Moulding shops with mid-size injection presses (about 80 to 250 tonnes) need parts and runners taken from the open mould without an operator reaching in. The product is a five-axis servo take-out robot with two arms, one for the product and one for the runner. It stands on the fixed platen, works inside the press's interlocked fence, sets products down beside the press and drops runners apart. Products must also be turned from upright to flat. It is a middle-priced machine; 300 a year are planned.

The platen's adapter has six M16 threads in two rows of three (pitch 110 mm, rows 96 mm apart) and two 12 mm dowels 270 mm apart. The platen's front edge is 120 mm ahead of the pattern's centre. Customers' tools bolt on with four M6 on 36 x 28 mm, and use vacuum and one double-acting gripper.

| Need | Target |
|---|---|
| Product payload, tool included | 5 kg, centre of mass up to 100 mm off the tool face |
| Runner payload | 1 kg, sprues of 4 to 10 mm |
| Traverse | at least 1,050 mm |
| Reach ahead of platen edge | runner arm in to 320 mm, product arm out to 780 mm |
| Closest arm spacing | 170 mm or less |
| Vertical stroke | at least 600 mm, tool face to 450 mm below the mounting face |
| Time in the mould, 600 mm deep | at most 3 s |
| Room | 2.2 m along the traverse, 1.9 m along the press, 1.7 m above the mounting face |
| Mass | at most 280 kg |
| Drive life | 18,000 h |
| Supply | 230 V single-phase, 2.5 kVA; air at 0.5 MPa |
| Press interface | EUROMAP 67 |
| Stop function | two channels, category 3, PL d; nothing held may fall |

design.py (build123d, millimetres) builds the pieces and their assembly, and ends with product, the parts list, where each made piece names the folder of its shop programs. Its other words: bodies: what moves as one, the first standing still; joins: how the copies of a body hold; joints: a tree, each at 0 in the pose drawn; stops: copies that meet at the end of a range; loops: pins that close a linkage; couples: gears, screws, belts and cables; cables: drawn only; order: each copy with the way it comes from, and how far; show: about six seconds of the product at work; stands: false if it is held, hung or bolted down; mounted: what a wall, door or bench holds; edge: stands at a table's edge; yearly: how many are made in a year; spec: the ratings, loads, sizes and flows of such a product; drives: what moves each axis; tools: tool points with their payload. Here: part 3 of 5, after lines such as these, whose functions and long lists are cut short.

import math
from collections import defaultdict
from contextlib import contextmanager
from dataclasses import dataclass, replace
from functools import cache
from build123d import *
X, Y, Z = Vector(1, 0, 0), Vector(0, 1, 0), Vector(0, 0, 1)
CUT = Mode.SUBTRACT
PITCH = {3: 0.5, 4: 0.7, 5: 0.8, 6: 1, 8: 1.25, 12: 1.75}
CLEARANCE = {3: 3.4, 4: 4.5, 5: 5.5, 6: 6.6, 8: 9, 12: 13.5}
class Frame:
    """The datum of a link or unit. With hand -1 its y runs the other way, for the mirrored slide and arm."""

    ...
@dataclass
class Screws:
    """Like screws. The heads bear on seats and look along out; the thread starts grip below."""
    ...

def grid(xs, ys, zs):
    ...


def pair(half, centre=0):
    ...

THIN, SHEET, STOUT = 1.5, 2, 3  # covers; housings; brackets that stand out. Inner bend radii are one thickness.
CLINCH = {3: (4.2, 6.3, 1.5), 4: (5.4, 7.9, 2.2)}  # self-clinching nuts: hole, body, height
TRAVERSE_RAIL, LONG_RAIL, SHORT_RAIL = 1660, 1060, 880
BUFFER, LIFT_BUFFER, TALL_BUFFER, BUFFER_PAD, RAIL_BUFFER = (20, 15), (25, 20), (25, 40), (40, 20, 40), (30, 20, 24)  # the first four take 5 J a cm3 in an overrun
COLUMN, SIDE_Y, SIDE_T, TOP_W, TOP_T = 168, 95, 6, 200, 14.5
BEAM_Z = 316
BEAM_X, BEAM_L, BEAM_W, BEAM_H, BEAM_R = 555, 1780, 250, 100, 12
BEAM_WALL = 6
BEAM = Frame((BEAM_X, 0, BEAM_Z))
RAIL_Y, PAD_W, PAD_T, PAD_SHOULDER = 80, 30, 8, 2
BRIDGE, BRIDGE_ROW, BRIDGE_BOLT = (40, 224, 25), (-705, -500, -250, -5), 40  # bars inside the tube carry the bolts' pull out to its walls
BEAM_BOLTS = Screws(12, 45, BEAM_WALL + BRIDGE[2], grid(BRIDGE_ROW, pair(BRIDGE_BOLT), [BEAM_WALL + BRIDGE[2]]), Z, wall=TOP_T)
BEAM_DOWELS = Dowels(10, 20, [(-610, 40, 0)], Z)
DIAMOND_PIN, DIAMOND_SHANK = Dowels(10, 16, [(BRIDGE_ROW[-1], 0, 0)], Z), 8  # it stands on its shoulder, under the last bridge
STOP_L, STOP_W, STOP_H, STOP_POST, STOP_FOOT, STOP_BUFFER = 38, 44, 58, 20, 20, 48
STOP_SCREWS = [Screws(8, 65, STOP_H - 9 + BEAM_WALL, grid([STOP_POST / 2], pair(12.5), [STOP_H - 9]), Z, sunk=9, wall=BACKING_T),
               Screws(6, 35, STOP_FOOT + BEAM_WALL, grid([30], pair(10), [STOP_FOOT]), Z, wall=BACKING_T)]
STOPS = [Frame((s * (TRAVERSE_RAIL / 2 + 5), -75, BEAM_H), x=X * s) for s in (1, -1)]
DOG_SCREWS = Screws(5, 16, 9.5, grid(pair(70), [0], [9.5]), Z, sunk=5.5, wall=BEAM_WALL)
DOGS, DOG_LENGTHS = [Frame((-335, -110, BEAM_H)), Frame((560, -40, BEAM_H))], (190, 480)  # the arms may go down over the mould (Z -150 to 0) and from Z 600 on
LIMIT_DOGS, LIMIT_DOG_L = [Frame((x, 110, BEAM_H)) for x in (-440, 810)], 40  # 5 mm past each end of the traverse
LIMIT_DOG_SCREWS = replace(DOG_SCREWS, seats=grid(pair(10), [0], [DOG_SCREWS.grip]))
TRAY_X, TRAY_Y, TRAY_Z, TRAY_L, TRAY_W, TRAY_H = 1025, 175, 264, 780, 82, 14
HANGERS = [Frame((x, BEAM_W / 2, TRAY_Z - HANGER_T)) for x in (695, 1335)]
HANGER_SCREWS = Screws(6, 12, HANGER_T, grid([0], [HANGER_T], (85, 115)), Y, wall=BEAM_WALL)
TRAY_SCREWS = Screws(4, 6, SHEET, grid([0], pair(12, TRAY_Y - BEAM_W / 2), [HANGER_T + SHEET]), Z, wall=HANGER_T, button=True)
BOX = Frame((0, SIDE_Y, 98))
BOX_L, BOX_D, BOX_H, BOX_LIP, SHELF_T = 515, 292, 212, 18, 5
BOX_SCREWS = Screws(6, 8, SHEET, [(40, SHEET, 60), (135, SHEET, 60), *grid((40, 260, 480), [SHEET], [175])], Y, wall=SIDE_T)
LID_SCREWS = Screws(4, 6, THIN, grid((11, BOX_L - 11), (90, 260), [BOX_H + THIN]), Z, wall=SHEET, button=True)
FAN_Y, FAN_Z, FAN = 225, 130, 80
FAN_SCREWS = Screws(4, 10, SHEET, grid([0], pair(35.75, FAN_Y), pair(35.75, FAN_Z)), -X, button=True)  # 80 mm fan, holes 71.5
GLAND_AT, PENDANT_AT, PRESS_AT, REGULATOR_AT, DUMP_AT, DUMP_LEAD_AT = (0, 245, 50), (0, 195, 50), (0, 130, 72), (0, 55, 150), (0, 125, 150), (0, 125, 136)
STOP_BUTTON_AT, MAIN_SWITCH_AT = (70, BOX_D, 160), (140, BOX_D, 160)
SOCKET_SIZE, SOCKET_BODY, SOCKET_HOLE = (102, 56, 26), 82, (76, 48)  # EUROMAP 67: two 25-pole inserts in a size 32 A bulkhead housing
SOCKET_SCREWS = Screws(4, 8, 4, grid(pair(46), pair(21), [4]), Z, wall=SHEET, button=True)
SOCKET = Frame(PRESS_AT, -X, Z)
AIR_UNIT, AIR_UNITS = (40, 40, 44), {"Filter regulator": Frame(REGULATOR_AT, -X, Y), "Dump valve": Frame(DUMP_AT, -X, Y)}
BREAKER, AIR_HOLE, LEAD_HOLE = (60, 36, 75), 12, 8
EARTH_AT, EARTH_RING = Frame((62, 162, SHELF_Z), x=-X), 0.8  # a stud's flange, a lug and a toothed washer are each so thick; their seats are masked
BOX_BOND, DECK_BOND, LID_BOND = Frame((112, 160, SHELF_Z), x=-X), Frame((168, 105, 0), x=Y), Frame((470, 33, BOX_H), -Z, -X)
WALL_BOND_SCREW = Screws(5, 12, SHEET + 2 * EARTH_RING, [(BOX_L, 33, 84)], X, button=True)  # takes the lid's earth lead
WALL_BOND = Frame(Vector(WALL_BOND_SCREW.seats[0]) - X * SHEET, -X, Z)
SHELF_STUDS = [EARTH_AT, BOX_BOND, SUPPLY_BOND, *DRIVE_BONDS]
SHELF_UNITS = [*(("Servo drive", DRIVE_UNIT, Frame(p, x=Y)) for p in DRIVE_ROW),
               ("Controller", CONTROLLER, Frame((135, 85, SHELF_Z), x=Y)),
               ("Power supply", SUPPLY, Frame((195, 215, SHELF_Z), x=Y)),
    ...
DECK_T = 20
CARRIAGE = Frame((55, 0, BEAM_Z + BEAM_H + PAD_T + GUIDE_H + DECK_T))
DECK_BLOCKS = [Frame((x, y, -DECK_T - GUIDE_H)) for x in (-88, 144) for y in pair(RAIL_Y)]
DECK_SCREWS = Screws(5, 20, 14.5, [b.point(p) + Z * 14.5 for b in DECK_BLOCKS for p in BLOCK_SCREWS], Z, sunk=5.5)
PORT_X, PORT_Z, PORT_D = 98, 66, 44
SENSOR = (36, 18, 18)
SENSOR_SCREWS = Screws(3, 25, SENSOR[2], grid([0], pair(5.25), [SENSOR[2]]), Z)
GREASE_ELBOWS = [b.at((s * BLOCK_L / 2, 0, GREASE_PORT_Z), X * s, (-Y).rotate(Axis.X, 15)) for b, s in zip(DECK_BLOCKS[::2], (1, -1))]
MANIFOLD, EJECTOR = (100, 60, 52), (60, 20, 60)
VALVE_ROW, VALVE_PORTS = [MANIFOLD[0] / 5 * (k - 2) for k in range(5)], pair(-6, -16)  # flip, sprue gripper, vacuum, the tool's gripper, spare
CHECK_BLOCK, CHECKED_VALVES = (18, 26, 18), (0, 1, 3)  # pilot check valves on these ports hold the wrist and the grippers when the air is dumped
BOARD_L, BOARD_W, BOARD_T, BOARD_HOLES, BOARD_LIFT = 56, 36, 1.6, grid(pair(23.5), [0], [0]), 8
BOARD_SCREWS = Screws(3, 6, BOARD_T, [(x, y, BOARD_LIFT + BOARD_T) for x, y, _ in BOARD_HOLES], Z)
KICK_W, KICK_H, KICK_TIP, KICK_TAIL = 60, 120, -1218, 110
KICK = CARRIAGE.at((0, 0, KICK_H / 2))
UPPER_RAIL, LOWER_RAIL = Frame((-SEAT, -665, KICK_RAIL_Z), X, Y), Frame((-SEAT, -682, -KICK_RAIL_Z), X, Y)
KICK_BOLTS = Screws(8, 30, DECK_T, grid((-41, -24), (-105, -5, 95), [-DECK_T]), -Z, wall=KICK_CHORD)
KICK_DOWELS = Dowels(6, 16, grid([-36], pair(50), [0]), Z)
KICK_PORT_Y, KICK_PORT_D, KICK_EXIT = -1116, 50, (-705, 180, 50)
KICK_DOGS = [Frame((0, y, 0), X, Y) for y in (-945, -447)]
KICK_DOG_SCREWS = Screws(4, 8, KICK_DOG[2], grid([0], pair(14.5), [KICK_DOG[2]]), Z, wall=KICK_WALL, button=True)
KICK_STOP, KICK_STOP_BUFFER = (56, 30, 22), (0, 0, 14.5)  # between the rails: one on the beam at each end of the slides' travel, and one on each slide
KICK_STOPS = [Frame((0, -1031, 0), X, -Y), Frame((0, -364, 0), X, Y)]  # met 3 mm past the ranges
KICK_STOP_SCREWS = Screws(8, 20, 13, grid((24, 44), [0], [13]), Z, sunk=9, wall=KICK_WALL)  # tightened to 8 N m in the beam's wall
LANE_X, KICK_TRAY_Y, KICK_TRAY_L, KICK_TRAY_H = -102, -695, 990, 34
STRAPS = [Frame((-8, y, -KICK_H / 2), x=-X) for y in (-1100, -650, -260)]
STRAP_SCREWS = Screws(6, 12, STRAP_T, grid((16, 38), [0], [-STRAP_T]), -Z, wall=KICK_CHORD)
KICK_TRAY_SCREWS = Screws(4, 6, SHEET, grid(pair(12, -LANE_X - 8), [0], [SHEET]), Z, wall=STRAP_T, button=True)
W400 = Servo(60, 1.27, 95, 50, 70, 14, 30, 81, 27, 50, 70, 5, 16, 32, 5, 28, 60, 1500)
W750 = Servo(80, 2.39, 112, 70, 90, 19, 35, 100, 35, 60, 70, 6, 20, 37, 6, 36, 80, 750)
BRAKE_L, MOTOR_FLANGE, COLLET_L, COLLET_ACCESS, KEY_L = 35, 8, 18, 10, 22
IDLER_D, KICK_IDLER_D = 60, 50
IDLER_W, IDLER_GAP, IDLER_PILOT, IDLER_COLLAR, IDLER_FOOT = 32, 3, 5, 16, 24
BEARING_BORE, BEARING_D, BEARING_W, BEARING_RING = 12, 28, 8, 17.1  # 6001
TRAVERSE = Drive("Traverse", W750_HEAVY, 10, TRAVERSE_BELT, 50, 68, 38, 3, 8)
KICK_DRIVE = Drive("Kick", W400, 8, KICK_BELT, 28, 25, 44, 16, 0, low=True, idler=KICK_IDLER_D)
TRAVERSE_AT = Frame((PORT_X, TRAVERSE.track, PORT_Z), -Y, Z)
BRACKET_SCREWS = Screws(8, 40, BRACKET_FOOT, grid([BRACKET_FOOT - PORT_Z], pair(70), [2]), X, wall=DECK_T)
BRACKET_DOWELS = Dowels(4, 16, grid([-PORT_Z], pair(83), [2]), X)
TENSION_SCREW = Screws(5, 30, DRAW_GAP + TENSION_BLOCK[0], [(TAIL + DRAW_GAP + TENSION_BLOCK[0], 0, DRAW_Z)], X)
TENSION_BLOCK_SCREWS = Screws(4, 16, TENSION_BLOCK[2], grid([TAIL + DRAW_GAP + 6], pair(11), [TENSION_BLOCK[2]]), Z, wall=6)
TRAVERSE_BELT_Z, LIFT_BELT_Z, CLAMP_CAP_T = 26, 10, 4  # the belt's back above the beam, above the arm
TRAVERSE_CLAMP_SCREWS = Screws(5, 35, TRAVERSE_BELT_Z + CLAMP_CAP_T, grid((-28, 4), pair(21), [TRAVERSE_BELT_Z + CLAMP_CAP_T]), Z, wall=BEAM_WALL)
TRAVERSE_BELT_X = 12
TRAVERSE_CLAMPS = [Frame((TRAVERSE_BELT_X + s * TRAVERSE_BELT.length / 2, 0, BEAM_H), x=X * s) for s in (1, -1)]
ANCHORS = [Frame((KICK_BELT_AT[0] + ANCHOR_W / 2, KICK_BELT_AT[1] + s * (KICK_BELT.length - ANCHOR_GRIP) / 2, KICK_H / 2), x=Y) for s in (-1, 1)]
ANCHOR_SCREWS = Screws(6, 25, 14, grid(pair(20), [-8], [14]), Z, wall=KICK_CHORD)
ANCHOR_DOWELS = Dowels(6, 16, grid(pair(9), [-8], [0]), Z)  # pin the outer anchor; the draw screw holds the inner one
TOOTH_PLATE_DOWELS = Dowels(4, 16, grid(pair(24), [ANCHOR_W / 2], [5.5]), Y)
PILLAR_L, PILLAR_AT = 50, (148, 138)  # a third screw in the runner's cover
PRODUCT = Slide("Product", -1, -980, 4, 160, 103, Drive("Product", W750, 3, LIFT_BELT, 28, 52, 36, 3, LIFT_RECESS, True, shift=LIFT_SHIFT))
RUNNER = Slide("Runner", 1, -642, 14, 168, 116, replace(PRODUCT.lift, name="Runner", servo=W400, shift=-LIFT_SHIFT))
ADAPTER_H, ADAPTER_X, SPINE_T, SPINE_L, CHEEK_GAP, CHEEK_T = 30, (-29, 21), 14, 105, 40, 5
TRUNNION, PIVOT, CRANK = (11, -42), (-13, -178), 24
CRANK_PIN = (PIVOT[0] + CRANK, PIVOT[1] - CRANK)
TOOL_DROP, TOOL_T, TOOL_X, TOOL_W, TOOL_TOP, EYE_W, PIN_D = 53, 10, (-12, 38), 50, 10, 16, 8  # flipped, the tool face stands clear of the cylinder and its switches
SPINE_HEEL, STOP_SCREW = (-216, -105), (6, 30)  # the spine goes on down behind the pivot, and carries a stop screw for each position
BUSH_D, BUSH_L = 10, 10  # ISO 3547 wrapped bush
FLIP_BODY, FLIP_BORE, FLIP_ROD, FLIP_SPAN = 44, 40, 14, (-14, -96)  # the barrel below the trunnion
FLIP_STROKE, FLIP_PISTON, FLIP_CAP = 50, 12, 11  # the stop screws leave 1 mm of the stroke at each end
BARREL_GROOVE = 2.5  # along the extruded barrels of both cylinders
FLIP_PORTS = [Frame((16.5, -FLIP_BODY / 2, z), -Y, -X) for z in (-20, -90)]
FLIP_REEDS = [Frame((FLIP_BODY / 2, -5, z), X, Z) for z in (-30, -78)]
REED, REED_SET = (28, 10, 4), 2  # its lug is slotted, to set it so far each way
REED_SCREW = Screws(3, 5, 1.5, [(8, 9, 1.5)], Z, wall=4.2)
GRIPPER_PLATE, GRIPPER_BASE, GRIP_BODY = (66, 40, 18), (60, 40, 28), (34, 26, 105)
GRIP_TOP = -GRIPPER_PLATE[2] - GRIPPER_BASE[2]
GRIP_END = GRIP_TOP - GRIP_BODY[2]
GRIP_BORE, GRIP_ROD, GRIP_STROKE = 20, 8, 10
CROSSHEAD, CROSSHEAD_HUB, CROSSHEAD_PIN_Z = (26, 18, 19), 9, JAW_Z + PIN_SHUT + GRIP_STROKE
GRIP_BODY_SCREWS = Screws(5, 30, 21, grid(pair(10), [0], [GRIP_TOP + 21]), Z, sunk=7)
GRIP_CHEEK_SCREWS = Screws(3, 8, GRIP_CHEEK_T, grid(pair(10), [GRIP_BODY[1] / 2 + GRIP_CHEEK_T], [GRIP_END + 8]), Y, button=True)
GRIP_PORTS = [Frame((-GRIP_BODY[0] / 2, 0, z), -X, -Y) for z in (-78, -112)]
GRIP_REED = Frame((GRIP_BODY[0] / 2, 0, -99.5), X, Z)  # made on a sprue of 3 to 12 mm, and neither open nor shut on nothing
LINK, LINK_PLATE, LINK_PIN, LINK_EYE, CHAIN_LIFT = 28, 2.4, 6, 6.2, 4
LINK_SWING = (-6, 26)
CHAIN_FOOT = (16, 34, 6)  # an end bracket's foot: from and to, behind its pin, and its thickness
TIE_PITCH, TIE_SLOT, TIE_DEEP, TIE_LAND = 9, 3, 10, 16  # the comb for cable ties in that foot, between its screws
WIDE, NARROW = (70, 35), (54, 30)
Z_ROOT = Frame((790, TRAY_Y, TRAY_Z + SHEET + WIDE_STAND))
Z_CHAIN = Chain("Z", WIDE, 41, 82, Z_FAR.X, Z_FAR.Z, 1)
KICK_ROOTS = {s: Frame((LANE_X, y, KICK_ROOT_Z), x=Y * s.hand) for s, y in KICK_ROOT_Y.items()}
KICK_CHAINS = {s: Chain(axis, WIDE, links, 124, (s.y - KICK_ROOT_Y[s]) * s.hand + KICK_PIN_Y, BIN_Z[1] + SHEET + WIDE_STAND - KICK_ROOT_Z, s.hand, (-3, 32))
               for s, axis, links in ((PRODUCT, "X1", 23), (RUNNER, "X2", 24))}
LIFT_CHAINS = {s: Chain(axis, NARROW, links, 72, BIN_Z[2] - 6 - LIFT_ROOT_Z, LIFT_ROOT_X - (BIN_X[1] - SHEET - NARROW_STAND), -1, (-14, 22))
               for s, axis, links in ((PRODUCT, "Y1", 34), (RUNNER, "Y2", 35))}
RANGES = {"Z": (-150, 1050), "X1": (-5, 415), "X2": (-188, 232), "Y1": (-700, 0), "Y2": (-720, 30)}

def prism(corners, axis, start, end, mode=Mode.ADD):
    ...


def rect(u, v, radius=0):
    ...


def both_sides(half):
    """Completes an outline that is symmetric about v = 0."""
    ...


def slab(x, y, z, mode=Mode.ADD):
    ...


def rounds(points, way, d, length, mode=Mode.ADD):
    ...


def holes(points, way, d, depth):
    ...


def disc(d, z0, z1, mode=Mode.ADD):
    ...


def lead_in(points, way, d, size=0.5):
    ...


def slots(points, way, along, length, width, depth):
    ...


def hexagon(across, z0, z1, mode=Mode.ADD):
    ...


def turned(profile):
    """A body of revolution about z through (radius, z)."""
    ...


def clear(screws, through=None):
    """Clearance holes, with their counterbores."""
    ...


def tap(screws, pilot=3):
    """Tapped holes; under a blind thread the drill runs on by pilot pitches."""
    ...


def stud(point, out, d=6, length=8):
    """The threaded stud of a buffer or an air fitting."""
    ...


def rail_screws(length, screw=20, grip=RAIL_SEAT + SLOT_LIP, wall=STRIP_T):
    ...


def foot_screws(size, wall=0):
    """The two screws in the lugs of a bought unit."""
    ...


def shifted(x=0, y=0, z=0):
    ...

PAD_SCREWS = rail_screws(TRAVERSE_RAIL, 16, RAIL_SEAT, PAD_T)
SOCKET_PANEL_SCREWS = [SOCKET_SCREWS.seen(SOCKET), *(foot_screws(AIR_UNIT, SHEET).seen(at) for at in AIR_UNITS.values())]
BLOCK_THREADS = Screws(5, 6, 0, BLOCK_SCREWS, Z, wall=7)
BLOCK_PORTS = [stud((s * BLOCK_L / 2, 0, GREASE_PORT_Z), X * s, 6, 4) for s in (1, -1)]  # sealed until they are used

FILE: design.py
def make_gearbox(drive):
    servo = drive.servo
    half, back = servo.body / 2, -servo.gear_l
    with BuildPart() as part:
        prism(rect(pair(half), pair(half), 3), Z, back, back + servo.adapter)
        disc(servo.body - 0.4, back, 0)
        if servo.square:
            prism(rect(pair(half), pair(half), 5), Z, -16, 0)
        disc(servo.pilot - 0.03, 0, drive.nose)
        disc(servo.motor_pilot, back, back + 4, CUT)
        disc(servo.motor_shaft + 24, back, back + drive.servo.stub + 4, CUT)
        disc(servo.pilot - 2, back + drive.servo.stub + 6, -14, CUT)
        disc(servo.shaft + 3.1, back, drive.nose, CUT)
        holes(drive.collet_screw.seats, Y, COLLET_ACCESS, half)  # the key's way to the collet
        tap(drive.gear_screws, pilot=0)
        tap(drive.motor_screws, pilot=0)
    return part.part


def make_collet(drive):
    """The gearbox's input: a slit clamping hub with the sun wheel."""
    shaft, back = drive.servo.motor_shaft, -drive.servo.gear_l
    with BuildPart() as part:
        disc(shaft + 21, back + 5, back + 5 + COLLET_L)
        disc(shaft + 6, back + 5, back + drive.servo.stub + 3)
        disc(12, back + drive.servo.stub, back + drive.servo.stub + 24)
        disc(shaft, back, back + drive.servo.stub + 1, CUT)
        slab((-shaft - 11, 0), pair(0.5), (back, back + 5 + COLLET_L), CUT)
        clear(drive.collet_screw)
        tap(drive.collet_screw)
    return part.part


def key_seat(drive):
    """The keyway's span in x, y and z. DIN 6885, P9."""
    servo = drive.servo
    floor = servo.shaft / 2 - servo.key / 2 - 0.5
    return (floor, floor + servo.key), pair(servo.key / 2 - 0.015), pair(KEY_L / 2, drive.nose + 1 + servo.shaft_l / 2)


def make_carrier(drive):
    """The gearbox's output: the planet carrier with its shaft."""
    servo = drive.servo
    back = drive.servo.stub - servo.gear_l
    with BuildPart() as part:
        disc(servo.pilot - 3, back + 6.1, -14.1)
        disc(servo.shaft + 3, -15, drive.nose + 2)
        disc(servo.shaft - 0.02, 0, drive.nose + servo.shaft_l)
        chamfer(part.edges().sort_by(Axis.Z)[-1], 0.5)
        disc(12.4, back, back + 25, CUT)
        slab(*key_seat(drive), CUT)
        tap(drive.cap_screw, pilot=0)
    return part.part


def make_key(size):
    with BuildPart() as part:
        slab((0, size), pair(size / 2), (0, KEY_L))
    return part.part


def tooth(belt, play=0):
    """A belt tooth that stands on x = 0 and points to -x."""
    height, root, tip = belt.tooth
    return both_sides([(0.5, root / 2 + play), (0, root / 2 + play), (-height - play, tip / 2 + play)])


def make_pulley(drive):
    belt, servo = drive.belt, drive.servo
    low, high = pair(belt.width / 2 + 1, drive.track)
    with BuildPart() as part:
        with BuildSketch(Plane.XY.offset(low)):
            Circle(drive.radius)
            with PolarLocations(drive.radius, drive.teeth):
                Polygon(*tooth(belt, 0.15), align=None, mode=CUT)
        extrude(amount=high - low)
        disc(2 * drive.radius + 5, low - 1.5, low)
        disc(2 * drive.radius + 5, high, drive.pulley_end)
        disc(servo.hub, drive.nose + 2, low)
        disc(servo.shaft, 0, drive.pulley_end, CUT)
        lead_in([(0, 0, drive.nose + 2)], Z, servo.shaft)
        slab((0, key_seat(drive)[0][1] + 0.3), pair(servo.key / 2 + 0.01), (0, drive.pulley_end), CUT)
    return part.part


def make_belt(belt):
    """The straight run: its back lies on x = 0, and it runs along y."""
    with BuildPart() as part:
        with BuildSketch(Plane.XY.offset(-belt.width / 2)):
            Rectangle(belt.back, belt.length, align=(Align.MAX, Align.CENTER))
            with Locations(*[(-belt.back, (k + 0.5) * belt.pitch - belt.length / 2) for k in range(belt.length // belt.pitch)]):
                Polygon(*tooth(belt), align=None)
        extrude(amount=belt.width)
    return part.part


def make_belt_loop(drive):
    """The stretch of the belt that travels with the drive: under one idler, round the pulley, under the other."""
    belt = drive.belt
    land, roll = drive.radius + 0.02, drive.idler / 2 + 0.02
    lift_off = math.degrees(math.acos((roll - 0.3) / (roll + belt.back)))
    below, above = (int((drive.wrap(y) - 5) * drive.teeth / 360) for _, y, _ in drive.idlers)
    with BuildPart() as part:
        with BuildSketch(Plane.XY.offset(drive.track - belt.width / 2)):
            with BuildLine():
                for x, y, _ in drive.idlers:
                    idler, wrap, turn, ends = Vector(x, y), drive.wrap(y), Axis((0, 0, 0), (0, 0, y)), []
                    for on_idler, on_pulley, start in ((roll, land + belt.back, 10), (roll + belt.back, land, lift_off)):
                        a, b, c = (idler - X.rotate(turn, angle) * on_idler for angle in (start, 60, wrap))
                        d, e, f = (X.rotate(turn, angle) * on_pulley for angle in (wrap, wrap / 2, 0))
                        ThreePointArc(a, b, c)
                        Line(c, d)
                        ThreePointArc(d, e, f)
                        ends.append(a)
                    Line(*ends)
            make_face()
            with Locations(*[Rot(Z=k * 360 / drive.teeth) * Pos(land) for k in range(-below, above + 1)]):
                Polygon(*tooth(belt), align=None)
        extrude(amount=belt.width, dir=Z)
    return part.part


def link_plates(size, outer=True, at=LINK):
    """A chain link's side plates: the outer pair has the eyes, the inner pair the pins. The chain bends toward +z."""
    half, h = size[0] / 2, size[1] / 2
    for side in (1, -1):
        out, mid, deep = (side * (half - k * LINK_PLATE) for k in range(3))
        if outer:
            prism([(16, -h), (16, h), (-4, h), (-10, 0), (-10, -h)], Y, *sorted((out, mid + side * 0.1)))
            holes([(0, out, 0)], Y * -side, LINK_EYE, LINK_PLATE)
        prism([(at - 16, h), (at - 16, -h), (at + 10, -h), (at + 10, 0), (at + 4, h)], Y, *sorted((mid - side * 0.1, deep)))
        rounds([(at, deep, 0)], Y * side, LINK_PIN, 2 * LINK_PLATE - 0.2)


def make_chain_link(size):
    half, h = size[0] / 2, size[1] / 2
    with BuildPart() as part:
        slab((12.2, 15.8), pair(half), pair(h))
        slab((7, 21), pair(half - 2 * LINK_PLATE - 0.3), pair(h))  # cross bars
        slab((0, LINK), pair(half - 2 * LINK_PLATE), pair(h - 3), CUT)
        link_plates(size)
    return part.part


def make_chain_end(chain, far=False):
    """The mounting bracket at a chain's end, built about its pin. The far one is of the pivoting kind, with its foot inside the bend."""
    half, h, side = chain.size[0] / 2, chain.size[1] / 2, -1 if far else 1
    (heel, toe, thick), teeth = CHAIN_FOOT, (chain.size[0] - 2 * TIE_LAND) // TIE_PITCH
    comb, foot = sorted((-side * toe, -side * (toe - TIE_DEEP))), sorted((-side * chain.stand, -side * (chain.stand - thick)))
    with BuildPart() as part:
        slab(sorted((-side * heel, -side * toe)), pair(half), foot)
        slab(comb, pair((teeth * TIE_PITCH + TIE_SLOT) / 2), pair(thick / 3, -side * chain.stand), CUT)  # the ties pass under the teeth
        for k in range(teeth + 1):
            slab(comb, pair(TIE_SLOT / 2, TIE_PITCH * (k - teeth / 2)), foot, CUT)
        if far:
            for y in (-half, half - LINK_PLATE + 0.1):
                prism(both_sides([(24, h), (6, h), (-9, 4)]), Y, y, y + LINK_PLATE - 0.1)
            holes([(0, -half, 0)], Y, LINK_EYE, 2 * half)
        else:
            for y in (-half, half - 2 * LINK_PLATE):
                slab((-24, -12.2), (y, y + 2 * LINK_PLATE), pair(h))
            link_plates(chain.size, outer=False, at=0)
        tap(chain_end_threads(chain, far))
    return part.part


def chain_end_threads(chain, far):
    return chain.screws().seen(Frame(z=-Z, x=-X) if far else Frame())


def make_unit(size, wall=SHEET, ribs=0):
    """A boxed unit on two lugs, with a terminal strip on top, or with so many valves in a row."""
    length, width, height = size
    screws = foot_screws(size, wall)
    with BuildPart() as part:
        slab(pair(length / 2), pair(width / 2), (0, height * (0.45 if ribs else 0.9)))
        slab(pair(length / 2 + 11), pair(min(width / 2, 10)), (0, screws.grip))
        for k in range(ribs):
            slab(pair(length / ribs / 2 - 1, (k + 0.5) * length / ribs - length / 2), pair(width / 2), (0, height))
        if not ribs:
            slab(pair(length * 0.4), pair(width * 0.3), (0, height))
        clear(screws)
    return part.part


def make_valve_manifold():
    with BuildPart() as part:
        add(make_unit(MANIFOLD, wall=0, ribs=len(VALVE_ROW)))
        with Locations(*grid([VALVE_ROW[k] for k in CHECKED_VALVES], [sum(VALVE_PORTS) / 2], [MANIFOLD[2]])):
            Box(*CHECK_BLOCK, align=(Align.CENTER, Align.CENTER, Align.MIN))
    return part.part


def make_filter_regulator():
    length, width, height = AIR_UNIT
    with BuildPart() as part:
        add(make_unit(AIR_UNIT))
        rounds([(0, -width / 2, height / 2)], -Y, 30, 36)  # knob
        rounds([(0, width / 2, height / 2)], Y, 36, 75)  # bowl
    return part.part


def make_press_socket():
    length, width, height = SOCKET_SIZE
    with BuildPart() as part:
        prism(rect(pair(length / 2), pair(width / 2), 4), Z, 0, SOCKET_SCREWS.grip)
        prism(rect(pair(SOCKET_BODY / 2), pair(width / 2), 4), Z, 0, height)
        prism(rect(pair(SOCKET_HOLE[0] / 2), pair(SOCKET_HOLE[1] / 2), 3), Z, height / 2, height, CUT)
        for y in pair(11.5):
            slab(pair(33), pair(10.5, y), (-8, height))
        clear(SOCKET_SCREWS)
    return part.part


def make_fan():
    with BuildPart() as part:
        prism(rect(pair(FAN / 2), pair(FAN / 2), 4), X, SHEET, SHEET + 25)
        holes([(SHEET, 0, 0)], X, FAN - 4, 25)
        rounds([(SHEET + 2, 0, 0)], X, 32, 23)
        with Locations(*[Rot(X=72 * k) * Pos(SHEET + 14, 0, 27) * Rot(Z=40) for k in range(5)]):
            Box(20, 1.5, 24)
        tap(FAN_SCREWS.seen(shifted(0, -FAN_Y, -FAN_Z)), pilot=0)
    return part.part


def make_panel_part(head, height, body):
    """A control, lamp or socket with an M22 x 1.5 neck."""
    with BuildPart() as part:
        turned([(0, -body), (10, -body), (10, -12), (11, -12), (11, 0), (14.5, 0), (14.5, 4), (11, 4), (11, height / 2), (head / 2, height / 2), (head / 2, height, 3), (0, height)])
    return part.part


def make_gland():
    with BuildPart() as part:
        disc(22, -12, 24)
        hexagon(27, 0, 5)
        hexagon(25, 9, 20)
        disc(10, -12, 24, CUT)
    return part.part


def make_plug(d, wall, rim=2):
    """A ribbed blanking plug for a hole of diameter d."""
    r = d / 2
    with BuildPart() as part:
        turned([(0, -wall), (r + 0.02, -wall), (r + 0.02, 0), (r + rim, 0), (r + rim, 1.5), (r - 2, 1.5), (r - 2, 1.5 - wall), (r / 3, 1.5 - wall), (r / 3, 0), (0, 0)])
    return part.part


def make_grommet():
    r = LEAD_HOLE / 2
    with BuildPart() as part:
        turned([(1.6, 2), (r + 1.5, 2, 1), (r + 1.5, 0), (r + 0.02, 0), (r + 0.02, -4), (1.6, -4)])
    return part.part


def make_sensor():
    length, width, height = SENSOR
    with BuildPart() as part:
        prism(rect((-6, length - 6), pair(width / 2), 1.5), Z, 0, height)
        clear(SENSOR_SCREWS)
    return part.part


def make_reed_switch():
    with BuildPart() as part:
        slab(pair(REED[0] / 2), pair(REED[1] / 2), (0, REED[2]))
        slab((2, REED[0] / 2), (0, 12.5), (0, REED_SCREW.grip))
        slots(REED_SCREW.seats, -Z, X, CLEARANCE[3] + 2 * REED_SET, CLEARANCE[3], REED_SCREW.grip)
    return part.part


def make_spacer(d, across, length, stud_l, thread):
    with BuildPart() as part:
        hexagon(across, 0, length)
        disc(d, -stud_l, 0)
        disc(d, length - thread, length, CUT)
    return part.part


def port_threads(ports):
    return [stud(p.origin, p.z, 5, 2) for p in ports]


def make_flip_cylinder():
    """Built about its trunnion."""
    top, end = FLIP_SPAN
    with BuildPart() as part:
        prism(rect(pair(FLIP_BODY / 2), pair(FLIP_BODY / 2), 1), Z, end, top)
        for y in pair(FLIP_BODY / 2 - 3.5):
            slab((FLIP_BODY / 2 - BARREL_GROOVE, FLIP_BODY / 2), pair(BARREL_GROOVE / 2, y), (end, top), CUT)
        prism([(-8, top), (8, top), (8, 8, 7), (-8, 8, 7)], Y, *pair(CHEEK_GAP / 2 - 0.2))
        holes([(0, -CHEEK_GAP / 2, 0)], Y, PIN_D, CHEEK_GAP)
        disc(FLIP_BORE, end + FLIP_CAP, end + FLIP_CAP + FLIP_STROKE + FLIP_PISTON, CUT)
        disc(FLIP_ROD + 0.1, end, end + FLIP_CAP, CUT)
        for screws in (*port_threads(FLIP_PORTS), *(REED_SCREW.seen(r) for r in FLIP_REEDS)):
            tap(screws, pilot=0)
    return part.part


def make_flip_rod():
    eye, piston = CRANK_PIN[1] - TRUNNION[1], FLIP_SPAN[1] + FLIP_CAP + FLIP_STROKE / 2 - CRANK
    with BuildPart() as part:
        disc(FLIP_BORE - 0.1, piston, piston + FLIP_PISTON)
        disc(FLIP_ROD, eye + 10, piston)
        prism([(-8, eye + 12), (-8, eye - 8, 7.5), (8, eye - 8, 7.5), (8, eye + 12)], Y, *pair(EYE_W / 2))
        holes([(0, -EYE_W / 2, eye)], Y, PIN_D + 0.04, EYE_W)
    return part.part


GRIP_PISTON = -100
GRIP_THREADS = [GRIP_BODY_SCREWS, GRIP_CHEEK_SCREWS, GRIP_CHEEK_SCREWS.seen(Frame(x=-X)), REED_SCREW.seen(GRIP_REED), *port_threads(GRIP_PORTS)]


def make_grip_cylinder():
    with BuildPart() as part:
        prism(rect(pair(GRIP_BODY[0] / 2), pair(GRIP_BODY[1] / 2), 2), Z, GRIP_END, GRIP_TOP)
        for x, y, z in grid(pair(GRIP_BODY[0] / 2 - 6), pair(GRIP_BODY[1] / 2), [GRIP_END + 17]):
            slab(pair(BARREL_GROOVE / 2, x), pair(BARREL_GROOVE, y), (z, GRIP_TOP), CUT)
        disc(GRIP_BORE, GRIP_PISTON - GRIP_STROKE, GRIP_PISTON + 14, CUT)
        disc(GRIP_ROD + 0.1, GRIP_END, GRIP_PISTON, CUT)
        for screws in GRIP_THREADS:
            tap(screws, pilot=0)
    return part.part


ROD_SHOULDER = CROSSHEAD_PIN_Z + CROSSHEAD[2] - 5


def make_grip_rod():
    with BuildPart() as part:
        disc(GRIP_BORE - 0.1, GRIP_PISTON, GRIP_PISTON + 14)
        disc(GRIP_ROD, ROD_SHOULDER, GRIP_PISTON)
        disc(6, ROD_SHOULDER - 6.5, ROD_SHOULDER)
    return part.part


def make_speed_controller():
    with BuildPart() as part:
        disc(5, -3, 0)
        hexagon(8, 0, 3)
        disc(8, 3, 17)
        disc(3, 17, 22)
        disc(7, 22, 26)
        rounds([(0, 0, 12)], X, 8.5, 14)
        holes([(14, 0, 12)], -X, 4, 9)
    return part.part


def make_bulkhead_union():
    with BuildPart() as part:
        disc(10, -18, 0)
        hexagon(13, 0, 7)
        disc(11, 7, 20)
        disc(6, -18, 20, CUT)
    return part.part


def make_tool_line():
    """A short 6 mm tube with the tool's push-in coupling."""
    slant = Vector(math.sin(math.radians(18)), 0, -math.cos(math.radians(18)))
    with BuildPart() as part:
        disc(6.04, -20, 12)
        with Locations((0, 0, -20)):
            Sphere(3.6)
        rounds([(0, 0, -20)], slant, 6, 14)
        rounds([Vector(0, 0, -20) + slant * 8], slant, 11, 24)
    return part.part


# ---------------------------------------------------------------- pieces

WHITE, BLACK, BRIGHT, ZINC = "#ececee paint", "black anodised", "aluminium", "zinc steel"
S235, DC01, AL6061, AL6063, FREE_CUT, C45 = "mild steel S235", "steel DC01", "aluminium 6061-T6", "aluminium 6063-T6", "free-cutting steel 11SMnPb30", "steel C45"
MADE = {
    (S235, WHITE): ["Foot plate", "Pedestal side", "Pedestal rear side", "Gusset web", "Column web", "Top plate", "Traverse beam", "Rail pad", "Tray hanger", "Tray strap",
                    "Gear shelf", "Chain wing", "Product chain bracket", "Runner chain bracket", "Chain standoff"],
    (DC01, WHITE): ["Beam cap", "Beam cap side", "Traverse tray", "Control box", "Socket panel", "Duct panel", "Cable duct", "Box lid",
                    "Housing front", "Housing back", "Hood", "Hood front", "Hood back", "Chain angle", "Kick cap", "Kick cap side", "Kick cap back", "Kick tray",
                    "Product cover", "Runner cover", "Product cover panel", "Runner cover panel", "Product chain box", "Runner chain box", 
                    "Product chain lid", "Runner chain lid", "Lead guard"],
    (DC01, "blackened steel"): ["Arm flag", "Gap vane"],
    (S235, ZINC): ["Traverse clamp cap", "Lift clamp cap", "Long nut strip", "Short nut strip", "Mould dog", "Release dog", "Kick dog", "Tension block", "Union bracket",
                   "Beam bridge", "Stop backing", "Limit dog", "Cover stay"],
    (AL6063, WHITE): ["Kick beam", "Product arm", "Runner arm"],
    (AL6061, BRIGHT): ["Deck", "Cleat", "End stop", "Traverse bracket", "Traverse clamp", "Lift clamp", "Idler", "Wrist adapter", "Tool bracket",
                       "Gripper adapter", "Gripper base", "Gripper cheek", "Kick idler", "Kick stop"],
    (AL6061, BLACK): ["Product slide plate", "Runner slide plate", "Kick bracket", "Product lift block", "Runner lift block", "Kick anchor", "Tooth plate",
                      "Fixed anchor", "Arm stop", "Lift stop", "Wrist spine", "Wrist cheek"],
    ("alloy steel 42CrMo4", "blackened steel"): ["Idler shaft"],
    (FREE_CUT, "blackened steel"): ["Idler spacer", "Idler sleeve", "Pulley cap"],
    (C45, "steel"): ["Wrist pin", "Crosshead", "Jaw"],
}
pieces = {name: {"folder": name.lower().replace(" ", "_"), "material": material, "finish": finish} for (material, finish), names in MADE.items() for name in names}
pieces["Junction board"] = {"folder": "junction_board", "material": "FR4", "finish": "green plastic"}


def buy(name, bought, material, finish, grams=None, threads=()):
    pieces[name] = {"bought": bought, "material": material, "finish": finish, **({"grams": grams} if grams else {}), **({"threads": list(threads)} if threads else {})}


def female(*patterns):
    return [{"male": False, "d": s.d, "pitch": PITCH[s.d], "from": p, "to": p - s.out * s.depth} for s in patterns for p in s.mouths]


def male(d, top, tip, pitch=None):
    return [{"male": True, "d": d, "pitch": pitch or PITCH[d], "from": [0, 0, top], "to": [0, 0, tip]}]


GUIDE = "linear guide HGR20 with HGH20CA blocks, side grease nipples"
for name in ("Traverse rail", "Long rail", "Short rail"):
    buy(name, GUIDE, "hardened shaft steel", "steel")
buy("Guide block", GUIDE, "hardened shaft steel", "steel", 300, female(BLOCK_THREADS, *BLOCK_PORTS))
for name, size, finish, grams in (("Buffer", BUFFER, "black rubber", 11), ("Lift buffer", LIFT_BUFFER, "black rubber", 20),
                                  ("Tall lift buffer", TALL_BUFFER, "black rubber", 32), ("Buffer pad", BUFFER_PAD, "light grey plastic", 51)):
    buy(name, f"polyurethane buffer {' x '.join(map(str, size))} with M6 stud", "TPU", finish, grams, male(6, 0, -8))
buy("Grease elbow", "grease elbow M6 for 4 mm tube", "brass C360", "#2a4fb0 paint", 5, male(6, 0, -4))
buy("Grease point", "grease nipple on an M6 stud, with outlet for 4 mm tube", FREE_CUT, "blackened steel", 6, male(6, 0, -4))
buy("Diamond pin", f"shouldered diamond locating pin, head {DIAMOND_PIN.d}, shank {DIAMOND_SHANK}, {DIAMOND_PIN.length} long", "hardened shaft steel", "steel")
buy("Rail buffer", "polyurethane end stop for size 20 rail", "TPU", "light grey plastic", 16)
for drive in (TRAVERSE, KICK_DRIVE, PRODUCT.lift, RUNNER.lift):
    n, large, belt = drive.name, drive.servo is not W400, drive.belt
    motor = f"AC servo motor {750 if large else 400} W 230 V 3000 rpm with 17-bit encoder" + " and 24 V spring brake" * drive.brake
    gearbox = f"planetary gearbox size {drive.servo.body}, {drive.ratio}:1, {drive.servo.radial} N radial" + ", long pilot" * (drive is KICK_DRIVE)
    teeth = round((belt.length + drive.loop * (2 if drive is KICK_DRIVE else 1)) / belt.pitch)
    belt_name = f"open timing belt S{belt.pitch}M, {belt.width} wide, high-flex steel cord, one length of {teeth} teeth with its loops"
    buy(f"{n} motor", motor, "aluminium A380", "#222426 paint", (2000 + 700 * drive.brake) if large else (1000 + 450 * drive.brake))
    buy(f"{n} rotor", motor, C45, "steel", 650 if large else 320)
    buy(f"{n} gearbox", gearbox, "aluminium 6061-T6", BRIGHT, {60: 700, 80: 1400, 90: 2000}[drive.servo.body], female(drive.gear_screws, drive.motor_screws))
    buy(f"{n} collet", gearbox, C45, "steel", 170 if large else 120, female(drive.collet_screw))
    buy(f"{n} carrier", gearbox, C45, "steel", 650 if large else 260, female(drive.cap_screw))
    buy(f"{n} pulley", f"flanged timing pulley {drive.teeth}-S{belt.pitch}M-{belt.width}, keyed bore {drive.servo.shaft}", AL6061, BLACK)
    buy(f"{n} belt", belt_name, "TPU", "black rubber")
    buy(f"{n} belt loop", belt_name, "TPU", "black rubber")
for key in (W400.key, W750.key):
    buy(f"Key {key}", f"parallel key DIN 6885 B {key}x{key}x{KEY_L}", C45, "steel")
for kind, chain in (("Wide", Z_CHAIN), ("Narrow", LIFT_CHAINS[PRODUCT])):
    chain_name = f"cable chain {chain.size[1]} x {chain.size[0]}, pitch {LINK}, end brackets with M5 inserts and strain-relief combs"
    buy(f"{kind} chain link", chain_name, "PA6-GF30", "#26282a plastic")
    buy(f"{kind} chain start", chain_name, "PA6-GF30", "#26282a plastic", threads=female(chain_end_threads(chain, False)))
    buy(f"{kind} chain end", chain_name, "PA6-GF30", "#26282a plastic", threads=female(chain_end_threads(chain, True)))
NECK = male(22, 0, -12, 1.5)
FLIP_CYLINDER, GRIP_CYLINDER = f"air cylinder {FLIP_BORE} x {FLIP_STROKE} with adjustable end cushions, rear eye and rod eye, 0.5 MPa", f"air cylinder {GRIP_BORE} x {GRIP_STROKE}, 0.5 MPa"
buy("Servo drive", "servo drive 230 V 750 W with two-channel safe torque off, brake chopper and DC bus terminals", "PC-ABS V0", "dark grey plastic", 900)
buy("Controller", "five-axis robot controller 24 V 15 W with EUROMAP 67 interface", DC01, "grey paint", 800)
buy("Power supply", "power supply 230 V to 24 V 150 W with fuse", AL6061, BRIGHT, 600)
buy("Safety relay", "safety relay 24 V, category 3 PL d, two-channel stop and guard inputs, delayed outputs", "PC V0", "yellow plastic", 350)
buy("Contactor", "contactor 230 V 18 A with mirror contact, coil 24 V", "PA6 V0", "grey plastic", 350)
buy("Circuit breaker", "circuit breaker, two poles, 230 V 16 A", "PA6 V0", "light grey plastic", 220)
buy("Braking resistor", "braking resistor 50 ohm 200 W with thermal switch", AL6061, BRIGHT, 550)
buy("Earth stud", "earth weld stud M5 x 12 with a 12 mm flange", S235, "copper", threads=male(5, 12, EARTH_RING))
buy("Earth lug", "crimp ring lug M5 for 2.5 mm2", "copper", "steel")
buy("Lock washer", "toothed lock washer 5.3", "spring steel", ZINC)
buy("Fan", "fan 80 x 25, 24 V 2 W", "PBT-GF30 V0", "black plastic", 90, female(FAN_SCREWS.seen(shifted(0, -FAN_Y, -FAN_Z))))
buy("Press socket", "heavy-duty socket size 32 A, 50 contacts, EUROMAP 67", "aluminium A380", "grey paint", 250)
buy("Pendant socket", "panel socket M22, 12 contacts", "zinc", "steel", 40, NECK)
buy("Mains gland", "cable gland M22 x 1.5", "PA6", "black plastic", 12, NECK)
buy("Stop button", "emergency stop button 22 mm, two break contacts, 24 V", "PA6", "red plastic", 60, NECK)
buy("Main switch", "main switch 22 mm, two poles, 230 V 20 A", "PA6", "black plastic", 70, NECK)
buy("Alarm lamp", "alarm lamp with buzzer 22 mm, 24 V 0.5 W", "PC", "#a02820 plastic", 25, NECK)
buy("Panel nut", "lock nut M22 x 1.5", "brass C360", "steel", 8, [{"male": False, "d": 22, "pitch": 1.5, "from": [0, 0, 0], "to": [0, 0, 4]}])
buy("Filter regulator", "filter regulator G1/4, 0.7 MPa, with lockable shut-off", "aluminium A380", "grey paint", 300)
buy("Dump valve", "3/2 exhaust and soft-start valve G1/4, 24 V 2 W", "aluminium A380", "grey paint", 220)
buy("Valve manifold", "manifold with five 5/2 double-solenoid valves, 24 V 1 W each, and three double pilot check blocks with manual release", AL6061, BRIGHT, 780)
buy("Vacuum ejector", "vacuum ejector with filter and check valve, nozzle 1.3", "PBT-GF30", "light grey plastic", 110)
buy("Pressure switch", "digital pressure and vacuum switch 24 V", "PBT-GF30", "white plastic", 40)
buy("Proximity switch", "inductive proximity switch 18 x 18, 5 mm, 24 V", "PBT-GF30", "#e6b422 plastic", 30)
buy("Overtravel sensor", "inductive proximity switch 18 x 18, 5 mm, 24 V, normally closed", "PBT-GF30", "black plastic", 30)
buy("Reed switch", "cylinder reed switch 24 V, made over 6 mm", "PBT-GF30", "light grey plastic", 6)
buy("Port plug", f"blanking plug {PORT_D}", "rubber EPDM", "black rubber")
buy("Beam plug", f"blanking plug {KICK_PORT_D}", "rubber EPDM", "black rubber")
buy("Collet plug", f"blanking plug {COLLET_ACCESS}", "rubber EPDM", "black rubber")
buy("Grommet", f"cable grommet for a hole of {LEAD_HOLE}", "rubber EPDM", "black rubber")
buy("Duct grommet", "edge grommet for 2 mm sheet", "rubber EPDM", "black rubber")
buy("Wrist bush", f"PTFE-lined wrapped bush {PIN_D} x {BUSH_D} x {BUSH_L}", "phosphor bronze", "steel")
for d, (_, _, height) in CLINCH.items():
    buy(f"Clinch nut M{d}", f"knurled self-clinching nut M{d} for 2 mm sheet", FREE_CUT, ZINC, threads=female(Screws(d, 0, 0, [(0, 0, height)], Z, wall=height + SHEET - 0.1)))
buy("Union nut", "thin nut M10 x 1, 16 across flats", "brass C360", "brass", threads=[{"male": False, "d": 10, "pitch": 1, "from": [0, 0, 0], "to": [0, 0, 5]}])
buy("Cover pillar", f"hexagon spacer M4 x {PILLAR_L}", FREE_CUT, ZINC, threads=male(4, 0, -8) + female(Screws(4, 0, 0, [(0, 0, PILLAR_L)], Z, wall=10)))
buy("Board spacer", f"hexagon spacer M3 x {BOARD_LIFT}", "brass C360", "brass", threads=male(3, 0, -6) + female(Screws(3, 0, 0, [(0, 0, BOARD_LIFT)], Z, wall=6)))
buy("Flip cylinder", FLIP_CYLINDER, AL6063, BLACK, 230, female(*port_threads(FLIP_PORTS), *(REED_SCREW.seen(r) for r in FLIP_REEDS)))
buy("Flip rod", FLIP_CYLINDER, "hardened shaft steel", "steel", 110)
buy("Grip cylinder", GRIP_CYLINDER, AL6063, BLACK, 190, female(*GRIP_THREADS))
buy("Grip rod", GRIP_CYLINDER, "hardened shaft steel", "steel", 35, male(6, ROD_SHOULDER, ROD_SHOULDER - 6.5))
buy("Speed controller", "elbow speed controller M5 for 4 mm tube", "PBT-GF30", "black plastic", 8, male(5, 0, -3))
buy("Bulkhead union", "push-in bulkhead union for 6 mm tube", "brass C360", "chrome", 14, male(10, 0, -18, 1))
buy("Tool line", "polyurethane tube 6 mm with push-in coupling", "TPU", "black rubber", 6)
pieces.update({"Bearing inner": {"bought": "BEARING 6001"}, "Bearing outer": {"bought": "BEARING 6001"}, "Clip": {"bought": "DIN6799 6"},
               "Nut M5": {"bought": "ISO4032 M5"}, "Nut M6": {"bought": "ISO4032 M6"}, "Stop screw": {"bought": "ISO4026 M{}x{}".format(*STOP_SCREW)}})


# ---------------------------------------------------------------- how it goes together
# Every screw on the carriage, slides, arms and pulleys is fitted with medium-strength threadlocker.

places, bodies, joins, joints, couples, loops, drives, stops, stages = defaultdict(list), defaultdict(list), [], [], [], [], [], [], [[]]
WORLD = Frame()


def copy_of(name, body, frame):
    places[name].append(frame.place)
    bodies[body].append(f"{name}-{len(places[name])}")
    return bodies[body][-1]


def step(copies, way=None, travel=40):
    stages[-1].append({"put": list(copies), **({} if way is None else {"in_place": way} if isinstance(way, str) else {"from": way, "travel": travel})})


def put(name, body, frame, way=None, travel=40):
    copy = copy_of(name, body, frame)
    step([copy], way, travel)
    return copy


@contextmanager
def group(name, way, travel):
    """What is built on the bench first, and fitted as one."""
    stages.append([])
    yield
    steps = stages.pop()
    stages[-1].append({"group": name, "steps": steps})
    step(["@" + name], way, travel)


def screw(screws, body, frame):
    name = f"{'Button' if screws.button else 'Cap'} screw M{screws.d}x{screws.length}"
    pieces[name] = {"bought": f"{'ISO7380' if screws.button else 'ISO4762'} M{screws.d}x{screws.length}", "finish": "steel" if screws.button else "blackened steel"}
    step([copy_of(name, body, frame.at(p, screws.out)) for p in screws.seats], frame.way(screws.out), screws.length + screws.sunk + 10)


def bolt(screws, body, frame):
    screw(screws, body, frame)
    step([copy_of("Nut M5", body, frame.at(p, -screws.out)) for p in screws.mouths], -frame.way(screws.out), 12)


def clinch(screws, body, frame, host):
    nuts = [copy_of(f"Clinch nut M{screws.d}", body, frame.at(p - screws.out * SHEET, -screws.out)) for p in screws.mouths]
    step(nuts, -frame.way(screws.out), 6)
    joins.extend([nut, host, "press"] for nut in nuts)


def dowel(dowels, body, frame, host):
    name = f"Dowel {dowels.d}x{dowels.length}"
    pieces[name] = {"bought": f"ISO2338 {dowels.d}x{dowels.length}"}
    pins = [copy_of(name, body, frame.at(Vector(p) - dowels.out * (dowels.length / 2), dowels.out)) for p in dowels.seats]
    step(pins, frame.way(dowels.out), dowels.length + 10)
    joins.extend([pin, host, "press"] for pin in pins)
    return pins


def weld(first, *others):
    joins.extend([first, other, "weld"] for other in others)


def joint(name, kind, on, moves, at, axis, **more):
    joints.append({"name": name, "type": kind, "on": on, "moves": moves, "at": at, "axis": axis, **more})


def fit_unit(name, size, body, frame, wall=SHEET, travel=60):
    put(name, body, frame, frame.z, travel)
    screw(foot_screws(size, wall), body, frame)


def fit_panel_part(name, body, frame):
    put(name, body, frame, frame.z, 50)
    put("Panel nut", body, frame.at((0, 0, -SHEET), -Z), -frame.z, 36)


def fit_sensor(body, frame, name="Proximity switch"):
    put(name, body, frame, frame.z, 50)
    screw(SENSOR_SCREWS, body, frame)


def fit_on_stud(frame):
    for k, name in enumerate(("Earth lug", "Lock washer", "Nut M5"), 1):
        put(name, "frame", frame.at((0, 0, k * EARTH_RING)), frame.z, BOX_H)


def fit_bond(body, frame):
    for k, name in enumerate(("Lock washer", "Earth lug")):
        put(name, body, frame.at((0, 0, k * EARTH_RING)), frame.z, 130)


def fit_board(body, frame):
    for p in BOARD_HOLES:
        put("Board spacer", body, frame.at(p), frame.z)
    put("Junction board", body, frame.at((0, 0, BOARD_LIFT)), frame.z, 80)
    screw(BOARD_SCREWS, body, frame)


def fit_drive(axis, drive, body, frame, forward):
    """Gearbox, motor, pulley and idlers on their bracket. forward: the way the drive goes along its belt as the axis counts up."""
    n, rotor_body, pulley_body = drive.name, f"{axis} rotor", f"{axis} pulley"
    gear_at = frame.at(x=Y if drive is KICK_DRIVE else -Y)
    motor_at = motor_frame(drive, frame)
    collet, carrier = copy_of(f"{n} collet", rotor_body, gear_at), copy_of(f"{n} carrier", pulley_body, frame)
    gearbox = copy_of(f"{n} gearbox", body, gear_at)
    step([gearbox, collet, carrier], -frame.z, 100)
    screw(drive.gear_screws, body, frame)
    motor, rotor = copy_of(f"{n} motor", body, motor_at), copy_of(f"{n} rotor", rotor_body, motor_at)
    step([motor, rotor], -frame.z)
    screw(drive.motor_screws, body, frame)
    screw(drive.collet_screw, rotor_body, gear_at)
    joins.append([collet, rotor, "clamp"])
    x, _, z = drive.collet_screw.seats[0]
    joins.append([put("Collet plug", body, gear_at.at((x, drive.servo.body / 2, z), Y), gear_at.y, 10), gearbox, "press"])
    (x, _), _, (z, _) = key_seat(drive)
    joins.append([put(f"Key {drive.servo.key}", pulley_body, frame.at((x, 0, z)), frame.x, 5), carrier, "press"])
    pulley = put(f"{n} pulley", pulley_body, frame, frame.z, 50)
    put("Pulley cap", pulley_body, frame.at((0, 0, drive.pulley_end)), frame.z, 20)
    screw(drive.cap_screw, pulley_body, frame)
    idlers = []
    for k, p in enumerate(drive.idlers, 1):
        at, name = frame.at(p), f"{axis} idler {k}"
        with group(name, at.z, 50):
            idlers.append(put("Kick idler" if drive.idler == KICK_IDLER_D else "Idler", name, at.at((0, 0, IDLER_GAP))))
            for z, way in ((IDLER_GAP, -at.z), (IDLER_GAP + IDLER_W - BEARING_W, at.z)):
                rings = [copy_of("Bearing inner", body, at.at((0, 0, z))), copy_of("Bearing outer", name, at.at((0, 0, z)))]
                step(rings, way, 15)
                joins.append([rings[1], idlers[-1], "press"])
                if z == IDLER_GAP:
                    put("Idler sleeve", body, at.at((0, 0, z + BEARING_W)), at.z)
            put("Idler shaft", body, at, at.z, 50)
            put("Idler spacer", body, at, -at.z, 15)
        joint(name, "hinge", body, name, frame.point((*p[:2], drive.track)), at.z)
    screw(drive.idler_screws, body, frame)
    joint(pulley_body, "hinge", body, pulley_body, frame.point((0, 0, drive.track)), frame.z)
    joint(rotor_body, "hinge", body, rotor_body, frame.point((0, 0, -drive.servo.gear_l)), frame.z)
    thrust = drive.servo.torque * drive.ratio * 0.95 / (drive.lead / math.tau / 1000)
    overload = 3 if drive.ratio < 8 else 2  # the motor gives three times its rated torque; a stage of 8:1 or 10:1 bears twice
    drives.append({"joint": axis, "by": [motor, rotor], "rated": round(thrust), "peak": round(overload * thrust), "speed": round(50 * drive.lead / drive.ratio), "brake": drive.brake})

    def thread(belt):
        loop = copy_of(f"{n} belt loop", body, frame)
        couples.append({"follows": pulley_body, "drive": axis, "ratio": frame.y.dot(forward) * -360 / drive.lead, "between": [pulley, belt], "belt": loop})
        couples.append({"follows": rotor_body, "drive": pulley_body, "ratio": drive.ratio, "between": [collet, carrier], "unit": True})
        couples.extend({"follows": f"{axis} idler {k}", "drive": axis, "between": [idler, belt], "friction": True} for k, idler in enumerate(idlers, 1))
        return loop
    return thread


def motor_frame(drive, frame):
    """The upright motors have their plugs at the back, the lying ones on top."""
    return Frame(frame.origin, frame.z, -X if drive is KICK_DRIVE else Z)


def fit_belt(name, body, frame, *threads):
    belt = copy_of(name, body, frame)
    step([belt, *(thread(belt) for thread in threads)], "threaded")


def fit_tensioner(body, frame):
    put("Tension block", body, frame, frame.z, 20)
    screw(TENSION_BLOCK_SCREWS, body, frame)
    screw(TENSION_SCREW, body, frame)


@cache
def chain_pins(chain, travel=0):
    """The pins (x, z) of a chain when its axis stands at travel."""
    end, r = chain.end + chain.sense * travel, chain.radius

    def laid(arch):
        big = (chain.height - r * (1 + math.cos(arch))) / (1 - math.cos(arch))
        flat = end + (big - r) * math.sin(arch)
        bend = flat + r * (math.pi - arch)
        whole = bend + big * arch
        if flat < 0:
            return [], flat

        def spot(s):
            if s < flat:
                return s, 0
            if s < bend:
                return flat + r * math.sin((s - flat) / r), r - r * math.cos((s - flat) / r)
            if s < whole:
                return end + big * math.sin((whole - s) / big), chain.height - big + big * math.cos((whole - s) / big)
            return end + whole - s, chain.height
        s, pins = 0, [(0, 0)]
        for _ in range(chain.links):
            s += LINK
            for _ in range(2):
                s += LINK - math.dist(spot(s), pins[-1])
            pins.append(spot(s))
        return pins, whole - s
    low, high = 0.01, math.pi - 0.01
    for _ in range(26):
        pins, spare = laid((low + high) / 2)
        low, high = ((low + high) / 2, high) if spare > 0 else (low, (low + high) / 2)
    return pins


def chain_headings(chain, travel=0):
    pins = chain_pins(chain, travel)
    return [(math.degrees(math.atan2(b[1] - a[1], b[0] - a[0])) + 90) % 360 - 90 for a, b in zip(pins, pins[1:])]


def chain_bends(chain, travel=0):
    headings = [0, *chain_headings(chain, travel), 180]
    return [b - a for a, b in zip(headings, headings[1:])]


def fit_chain_end(chain, body, root, far=False):
    kind = "Wide" if chain.size == WIDE else "Narrow"
    put(f"{kind} chain {'end' if far else 'start'}", body, root.at((chain.end, 0, chain.height), -Z, -X) if far else root, root.z, 12)
    screw(chain.far_screws if far else chain.root_screws, body, root)


chain_ways = defaultdict(list)


def chain_hinges(chain):
    """Each pin with the link that it carries: half hang from each bracket, and the middle pin closes the loop."""
    middle = chain.links // 2
    return [(k, f"{chain.name} chain {k + (k < middle)}") for k in (*range(middle), *range(chain.links, middle, -1))]


def fit_chain(chain, body, far_body, root):
    pins, bends, middle = [(x, 0, z) for x, z in chain_pins(chain)], chain_bends(chain), chain.links // 2
    row = [body, *(f"{chain.name} chain {k + 1}" for k in range(chain.links)), far_body]
    for link, pin, heading in zip(row[1:], pins, chain_headings(chain)):
        at = root.at(pin, Z.rotate(Axis.Y, -heading), X.rotate(Axis.Y, -heading))
        put(f"{'Wide' if chain.size == WIDE else 'Narrow'} chain link", link, at, "opened")
        chain_ways[chain.name].append((link, at))
    for k, link in chain_hinges(chain):
        joint(link, "hinge", row[k + (k > middle)], link, root.point(pins[k]), root.y if k > middle else -root.y,
              range=[round(a - bends[k], 1) for a in (LINK_SWING if k < chain.links else chain.end_swing)], limp=True)
    loops.append({"between": row[middle:middle + 2], "at": root.point(pins[middle]), "axis": -root.y})


# Pedestal: MAG fillet welds
foot = put("Foot plate", "frame", WORLD)
sides = [put("Pedestal side", "frame", shifted(y=SIDE_T - SIDE_Y), Z), put("Pedestal rear side", "frame", shifted(y=SIDE_Y), Z)]
webs = [put("Gusset web", "frame", WORLD, Z, 300), put("Column web", "frame", shifted(-COLUMN), -X)]
top_plate = put("Top plate", "frame", shifted(z=BEAM_Z), Z)
for wall in sides:
    weld(wall, foot, top_plate, *webs)
weld(foot, *webs)
weld(top_plate, *webs)

# Control box: TIG seams
with group("control box", Y, 60):
    shell = put("Control box", "frame", BOX)
    with group("duct panel", X, 40):
        duct_panel = put("Duct panel", "frame", BOX.at((BOX_L, BOX_D, 0), x=-X))
        clinch(replace(LID_SCREWS, seats=LID_SCREWS.seats[2:]), "frame", BOX, duct_panel)
    with group("socket panel", -X, 40):
        socket_panel = put("Socket panel", "frame", BOX)
        clinch(replace(LID_SCREWS, seats=LID_SCREWS.seats[:2]), "frame", BOX, socket_panel)
        for screws in SOCKET_PANEL_SCREWS:
            clinch(screws, "frame", BOX, socket_panel)
    duct = put("Cable duct", "frame", BOX.at((BOX_L, 0, 0)), X)
    weld(shell, duct_panel, socket_panel)
    weld(duct_panel, duct)
    weld(put("Gear shelf", "frame", BOX, Z, BOX_H), shell, *(put("Earth stud", "frame", BOX * at, Z, BOX_H) for at in SHELF_STUDS))
    joins.append([put("Duct grommet", "frame", BOX.at((BOX_L, 0, 0)), Z), duct, "press"])
screw(BOX_SCREWS, "frame", BOX)
fit_bond("frame", BOX * WALL_BOND)
screw(WALL_BOND_SCREW, "frame", BOX)
put("Nut M5", "frame", BOX.at(WALL_BOND_SCREW.mouths[0], -X), -X, 130)
put("Fan", "frame", BOX.at((0, FAN_Y, FAN_Z)), X)
screw(FAN_SCREWS, "frame", BOX)
for at in SHELF_STUDS:
    fit_on_stud(BOX * at)
for name, size, at in SHELF_UNITS:
    fit_unit(name, size, "frame", BOX * at, travel=BOX_H)
for name, at, way in (("Mains gland", GLAND_AT, -X), ("Pendant socket", PENDANT_AT, -X), ("Stop button", STOP_BUTTON_AT, Y), ("Main switch", MAIN_SWITCH_AT, Y)):
    fit_panel_part(name, "frame", BOX.at(at, way))
put("Press socket", "frame", BOX * SOCKET, -X, 60)
screw(SOCKET_SCREWS, "frame", BOX * SOCKET)
for name, at in AIR_UNITS.items():
    fit_unit(name, AIR_UNIT, "frame", BOX * at)
with group("box lid", Z, 40):
    weld(put("Box lid", "frame", BOX), put("Earth stud", "frame", BOX * LID_BOND, -Z))
    fit_on_stud(BOX * LID_BOND)
screw(LID_SCREWS, "frame", BOX)

# Traverse beam with its rails and tray; the pads are stitch welded, then milled and drilled together
dowel(BEAM_DOWELS, "frame", BEAM, top_plate)
joins.append([put("Diamond pin", "frame", BEAM.at(DIAMOND_PIN.seats[0]), Z, 30), top_plate, "press"])
RAIL_SEATS = [BEAM.at((0, s * RAIL_Y, BEAM_H + PAD_T), x=X * -s) for s in (-1, 1)]
with group("traverse beam", Z, 60):
    weld(put("Traverse beam", "frame", BEAM), *(put("Rail pad", "frame", at, Z) for at in RAIL_SEATS))
    for x in reversed(BRIDGE_ROW):
        put("Beam bridge", "frame", BEAM.at((x, 0, BEAM_WALL)), -X, BEAM_L / 2 + x + BRIDGE[0])
screw(replace(BEAM_BOLTS, sunk=BEAM_H), "frame", BEAM)
for at in RAIL_SEATS:
    put("Traverse rail", "frame", at, Z)
    screw(PAD_SCREWS, "frame", at)
for at in reversed(DECK_BLOCKS):
    put("Guide block", "carriage", CARRIAGE * at, -X, 520)
for at in GREASE_ELBOWS:
    put("Grease elbow", "carriage", CARRIAGE * at, at.z, 20)
for name, at in zip(("Mould dog", "Release dog"), DOGS):
    put(name, "frame", BEAM * at, Z)
    screw(DOG_SCREWS, "frame", BEAM * at)
for at in LIMIT_DOGS:
    put("Limit dog", "frame", BEAM * at, Z)
    screw(LIMIT_DOG_SCREWS, "frame", BEAM * at)
for at in HANGERS:
    put("Tray hanger", "frame", at, Y)
    screw(HANGER_SCREWS, "frame", at)
put("Traverse tray", "frame", shifted(TRAY_X, TRAY_Y, TRAY_Z), Y, 100)
for at in HANGERS:
    screw(TRAY_SCREWS, "frame", at)
fit_chain_end(Z_CHAIN, "frame", Z_ROOT)

# Carriage: deck, kick beam and traverse drive
with group("carriage", Z, 60):
    deck = put("Deck", "carriage", CARRIAGE)
    dowel(KICK_DOWELS, "carriage", CARRIAGE, deck)
    dowel(BRACKET_DOWELS, "carriage", CARRIAGE * TRAVERSE_AT, deck)
    kick_beam = put("Kick beam", "carriage", KICK, Z)
    screw(KICK_BOLTS, "carriage", CARRIAGE)
screw(DECK_SCREWS, "carriage", CARRIAGE)
joint("Z", "slide", "frame", "carriage", CARRIAGE.point((PORT_X, 0, -DECK_T)), X, range=RANGES["Z"])
with group("traverse drive", Z, 100):
    put("Traverse bracket", "carriage", CARRIAGE * TRAVERSE_AT)
    traverse_loop = fit_drive("Z", TRAVERSE, "carriage", CARRIAGE * TRAVERSE_AT, X)
screw(BRACKET_SCREWS, "carriage", CARRIAGE * TRAVERSE_AT)
for at in TRAVERSE_CLAMPS:
    put("Traverse clamp", "frame", BEAM * at, Z)
fit_belt("Traverse belt", "frame", BEAM.at((TRAVERSE_BELT_X, 0, BEAM_H + TRAVERSE_BELT_Z), Y, Z), traverse_loop)
for at in TRAVERSE_CLAMPS:
    put("Traverse clamp cap", "frame", (BEAM * at).at((0, 0, TRAVERSE_BELT_Z)), Z)
    screw(TRAVERSE_CLAMP_SCREWS, "frame", BEAM * at)
fit_tensioner("frame", BEAM * TRAVERSE_CLAMPS[1])
for k, at in enumerate(STOPS, 1):
    with group(f"end stop {k}", Z, 60):
        put("End stop", "frame", BEAM * at)
        put("Buffer pad", "frame", (BEAM * at).at((0, 0, STOP_BUFFER), -X), -at.x, 20)
    put("Stop backing", "frame", BEAM * at, at.x, 110)
    for screws in STOP_SCREWS:
        screw(screws, "frame", BEAM * at)
for name, at, length in (("Long", UPPER_RAIL, LONG_RAIL), ("Short", LOWER_RAIL, SHORT_RAIL)):
    put(f"{name} nut strip", "carriage", KICK * at, -Y, 1150)
    put(f"{name} rail", "carriage", KICK * at, X)
    screw(rail_screws(length), "carriage", KICK * at)
for at in KICK_DOGS:
    put("Kick dog", "carriage", KICK * at, X)
    screw(KICK_DOG_SCREWS, "carriage", KICK * at)
for at in KICK_STOPS:
    put("Kick stop", "carriage", KICK * at, X)
    screw(KICK_STOP_SCREWS, "carriage", KICK * at)
    put("Buffer", "carriage", (KICK * at).at(KICK_STOP_BUFFER, -X), -at.x, 20)
joins.append([put("Beam plug", "carriage", KICK.at((0, KICK_PORT_Y, 0), X), X), kick_beam, "press"])
for at in STRAPS:
    put("Tray strap", "carriage", KICK * at, -Z)
    screw(STRAP_SCREWS, "carriage", KICK * at)
put("Kick tray", "carriage", KICK.at((LANE_X, KICK_TRAY_Y, -KICK_H / 2)), -X, 100)
for at in STRAPS:
    screw(KICK_TRAY_SCREWS, "carriage", KICK * at)
for slide, chain in KICK_CHAINS.items():
    fit_chain_end(chain, "carriage", KICK * KICK_ROOTS[slide])
dowel(ANCHOR_DOWELS, "carriage", KICK * ANCHORS[0], kick_beam)
for name, at in zip(("Fixed anchor", "Kick anchor"), ANCHORS):
    with group(name.lower(), Z, 60):
        dowel(TOOTH_PLATE_DOWELS, "carriage", KICK * at, put(name, "carriage", KICK * at))
    screw(ANCHOR_SCREWS, "carriage", KICK * at)

# The two slides with their drives and arms
kick_loops = []
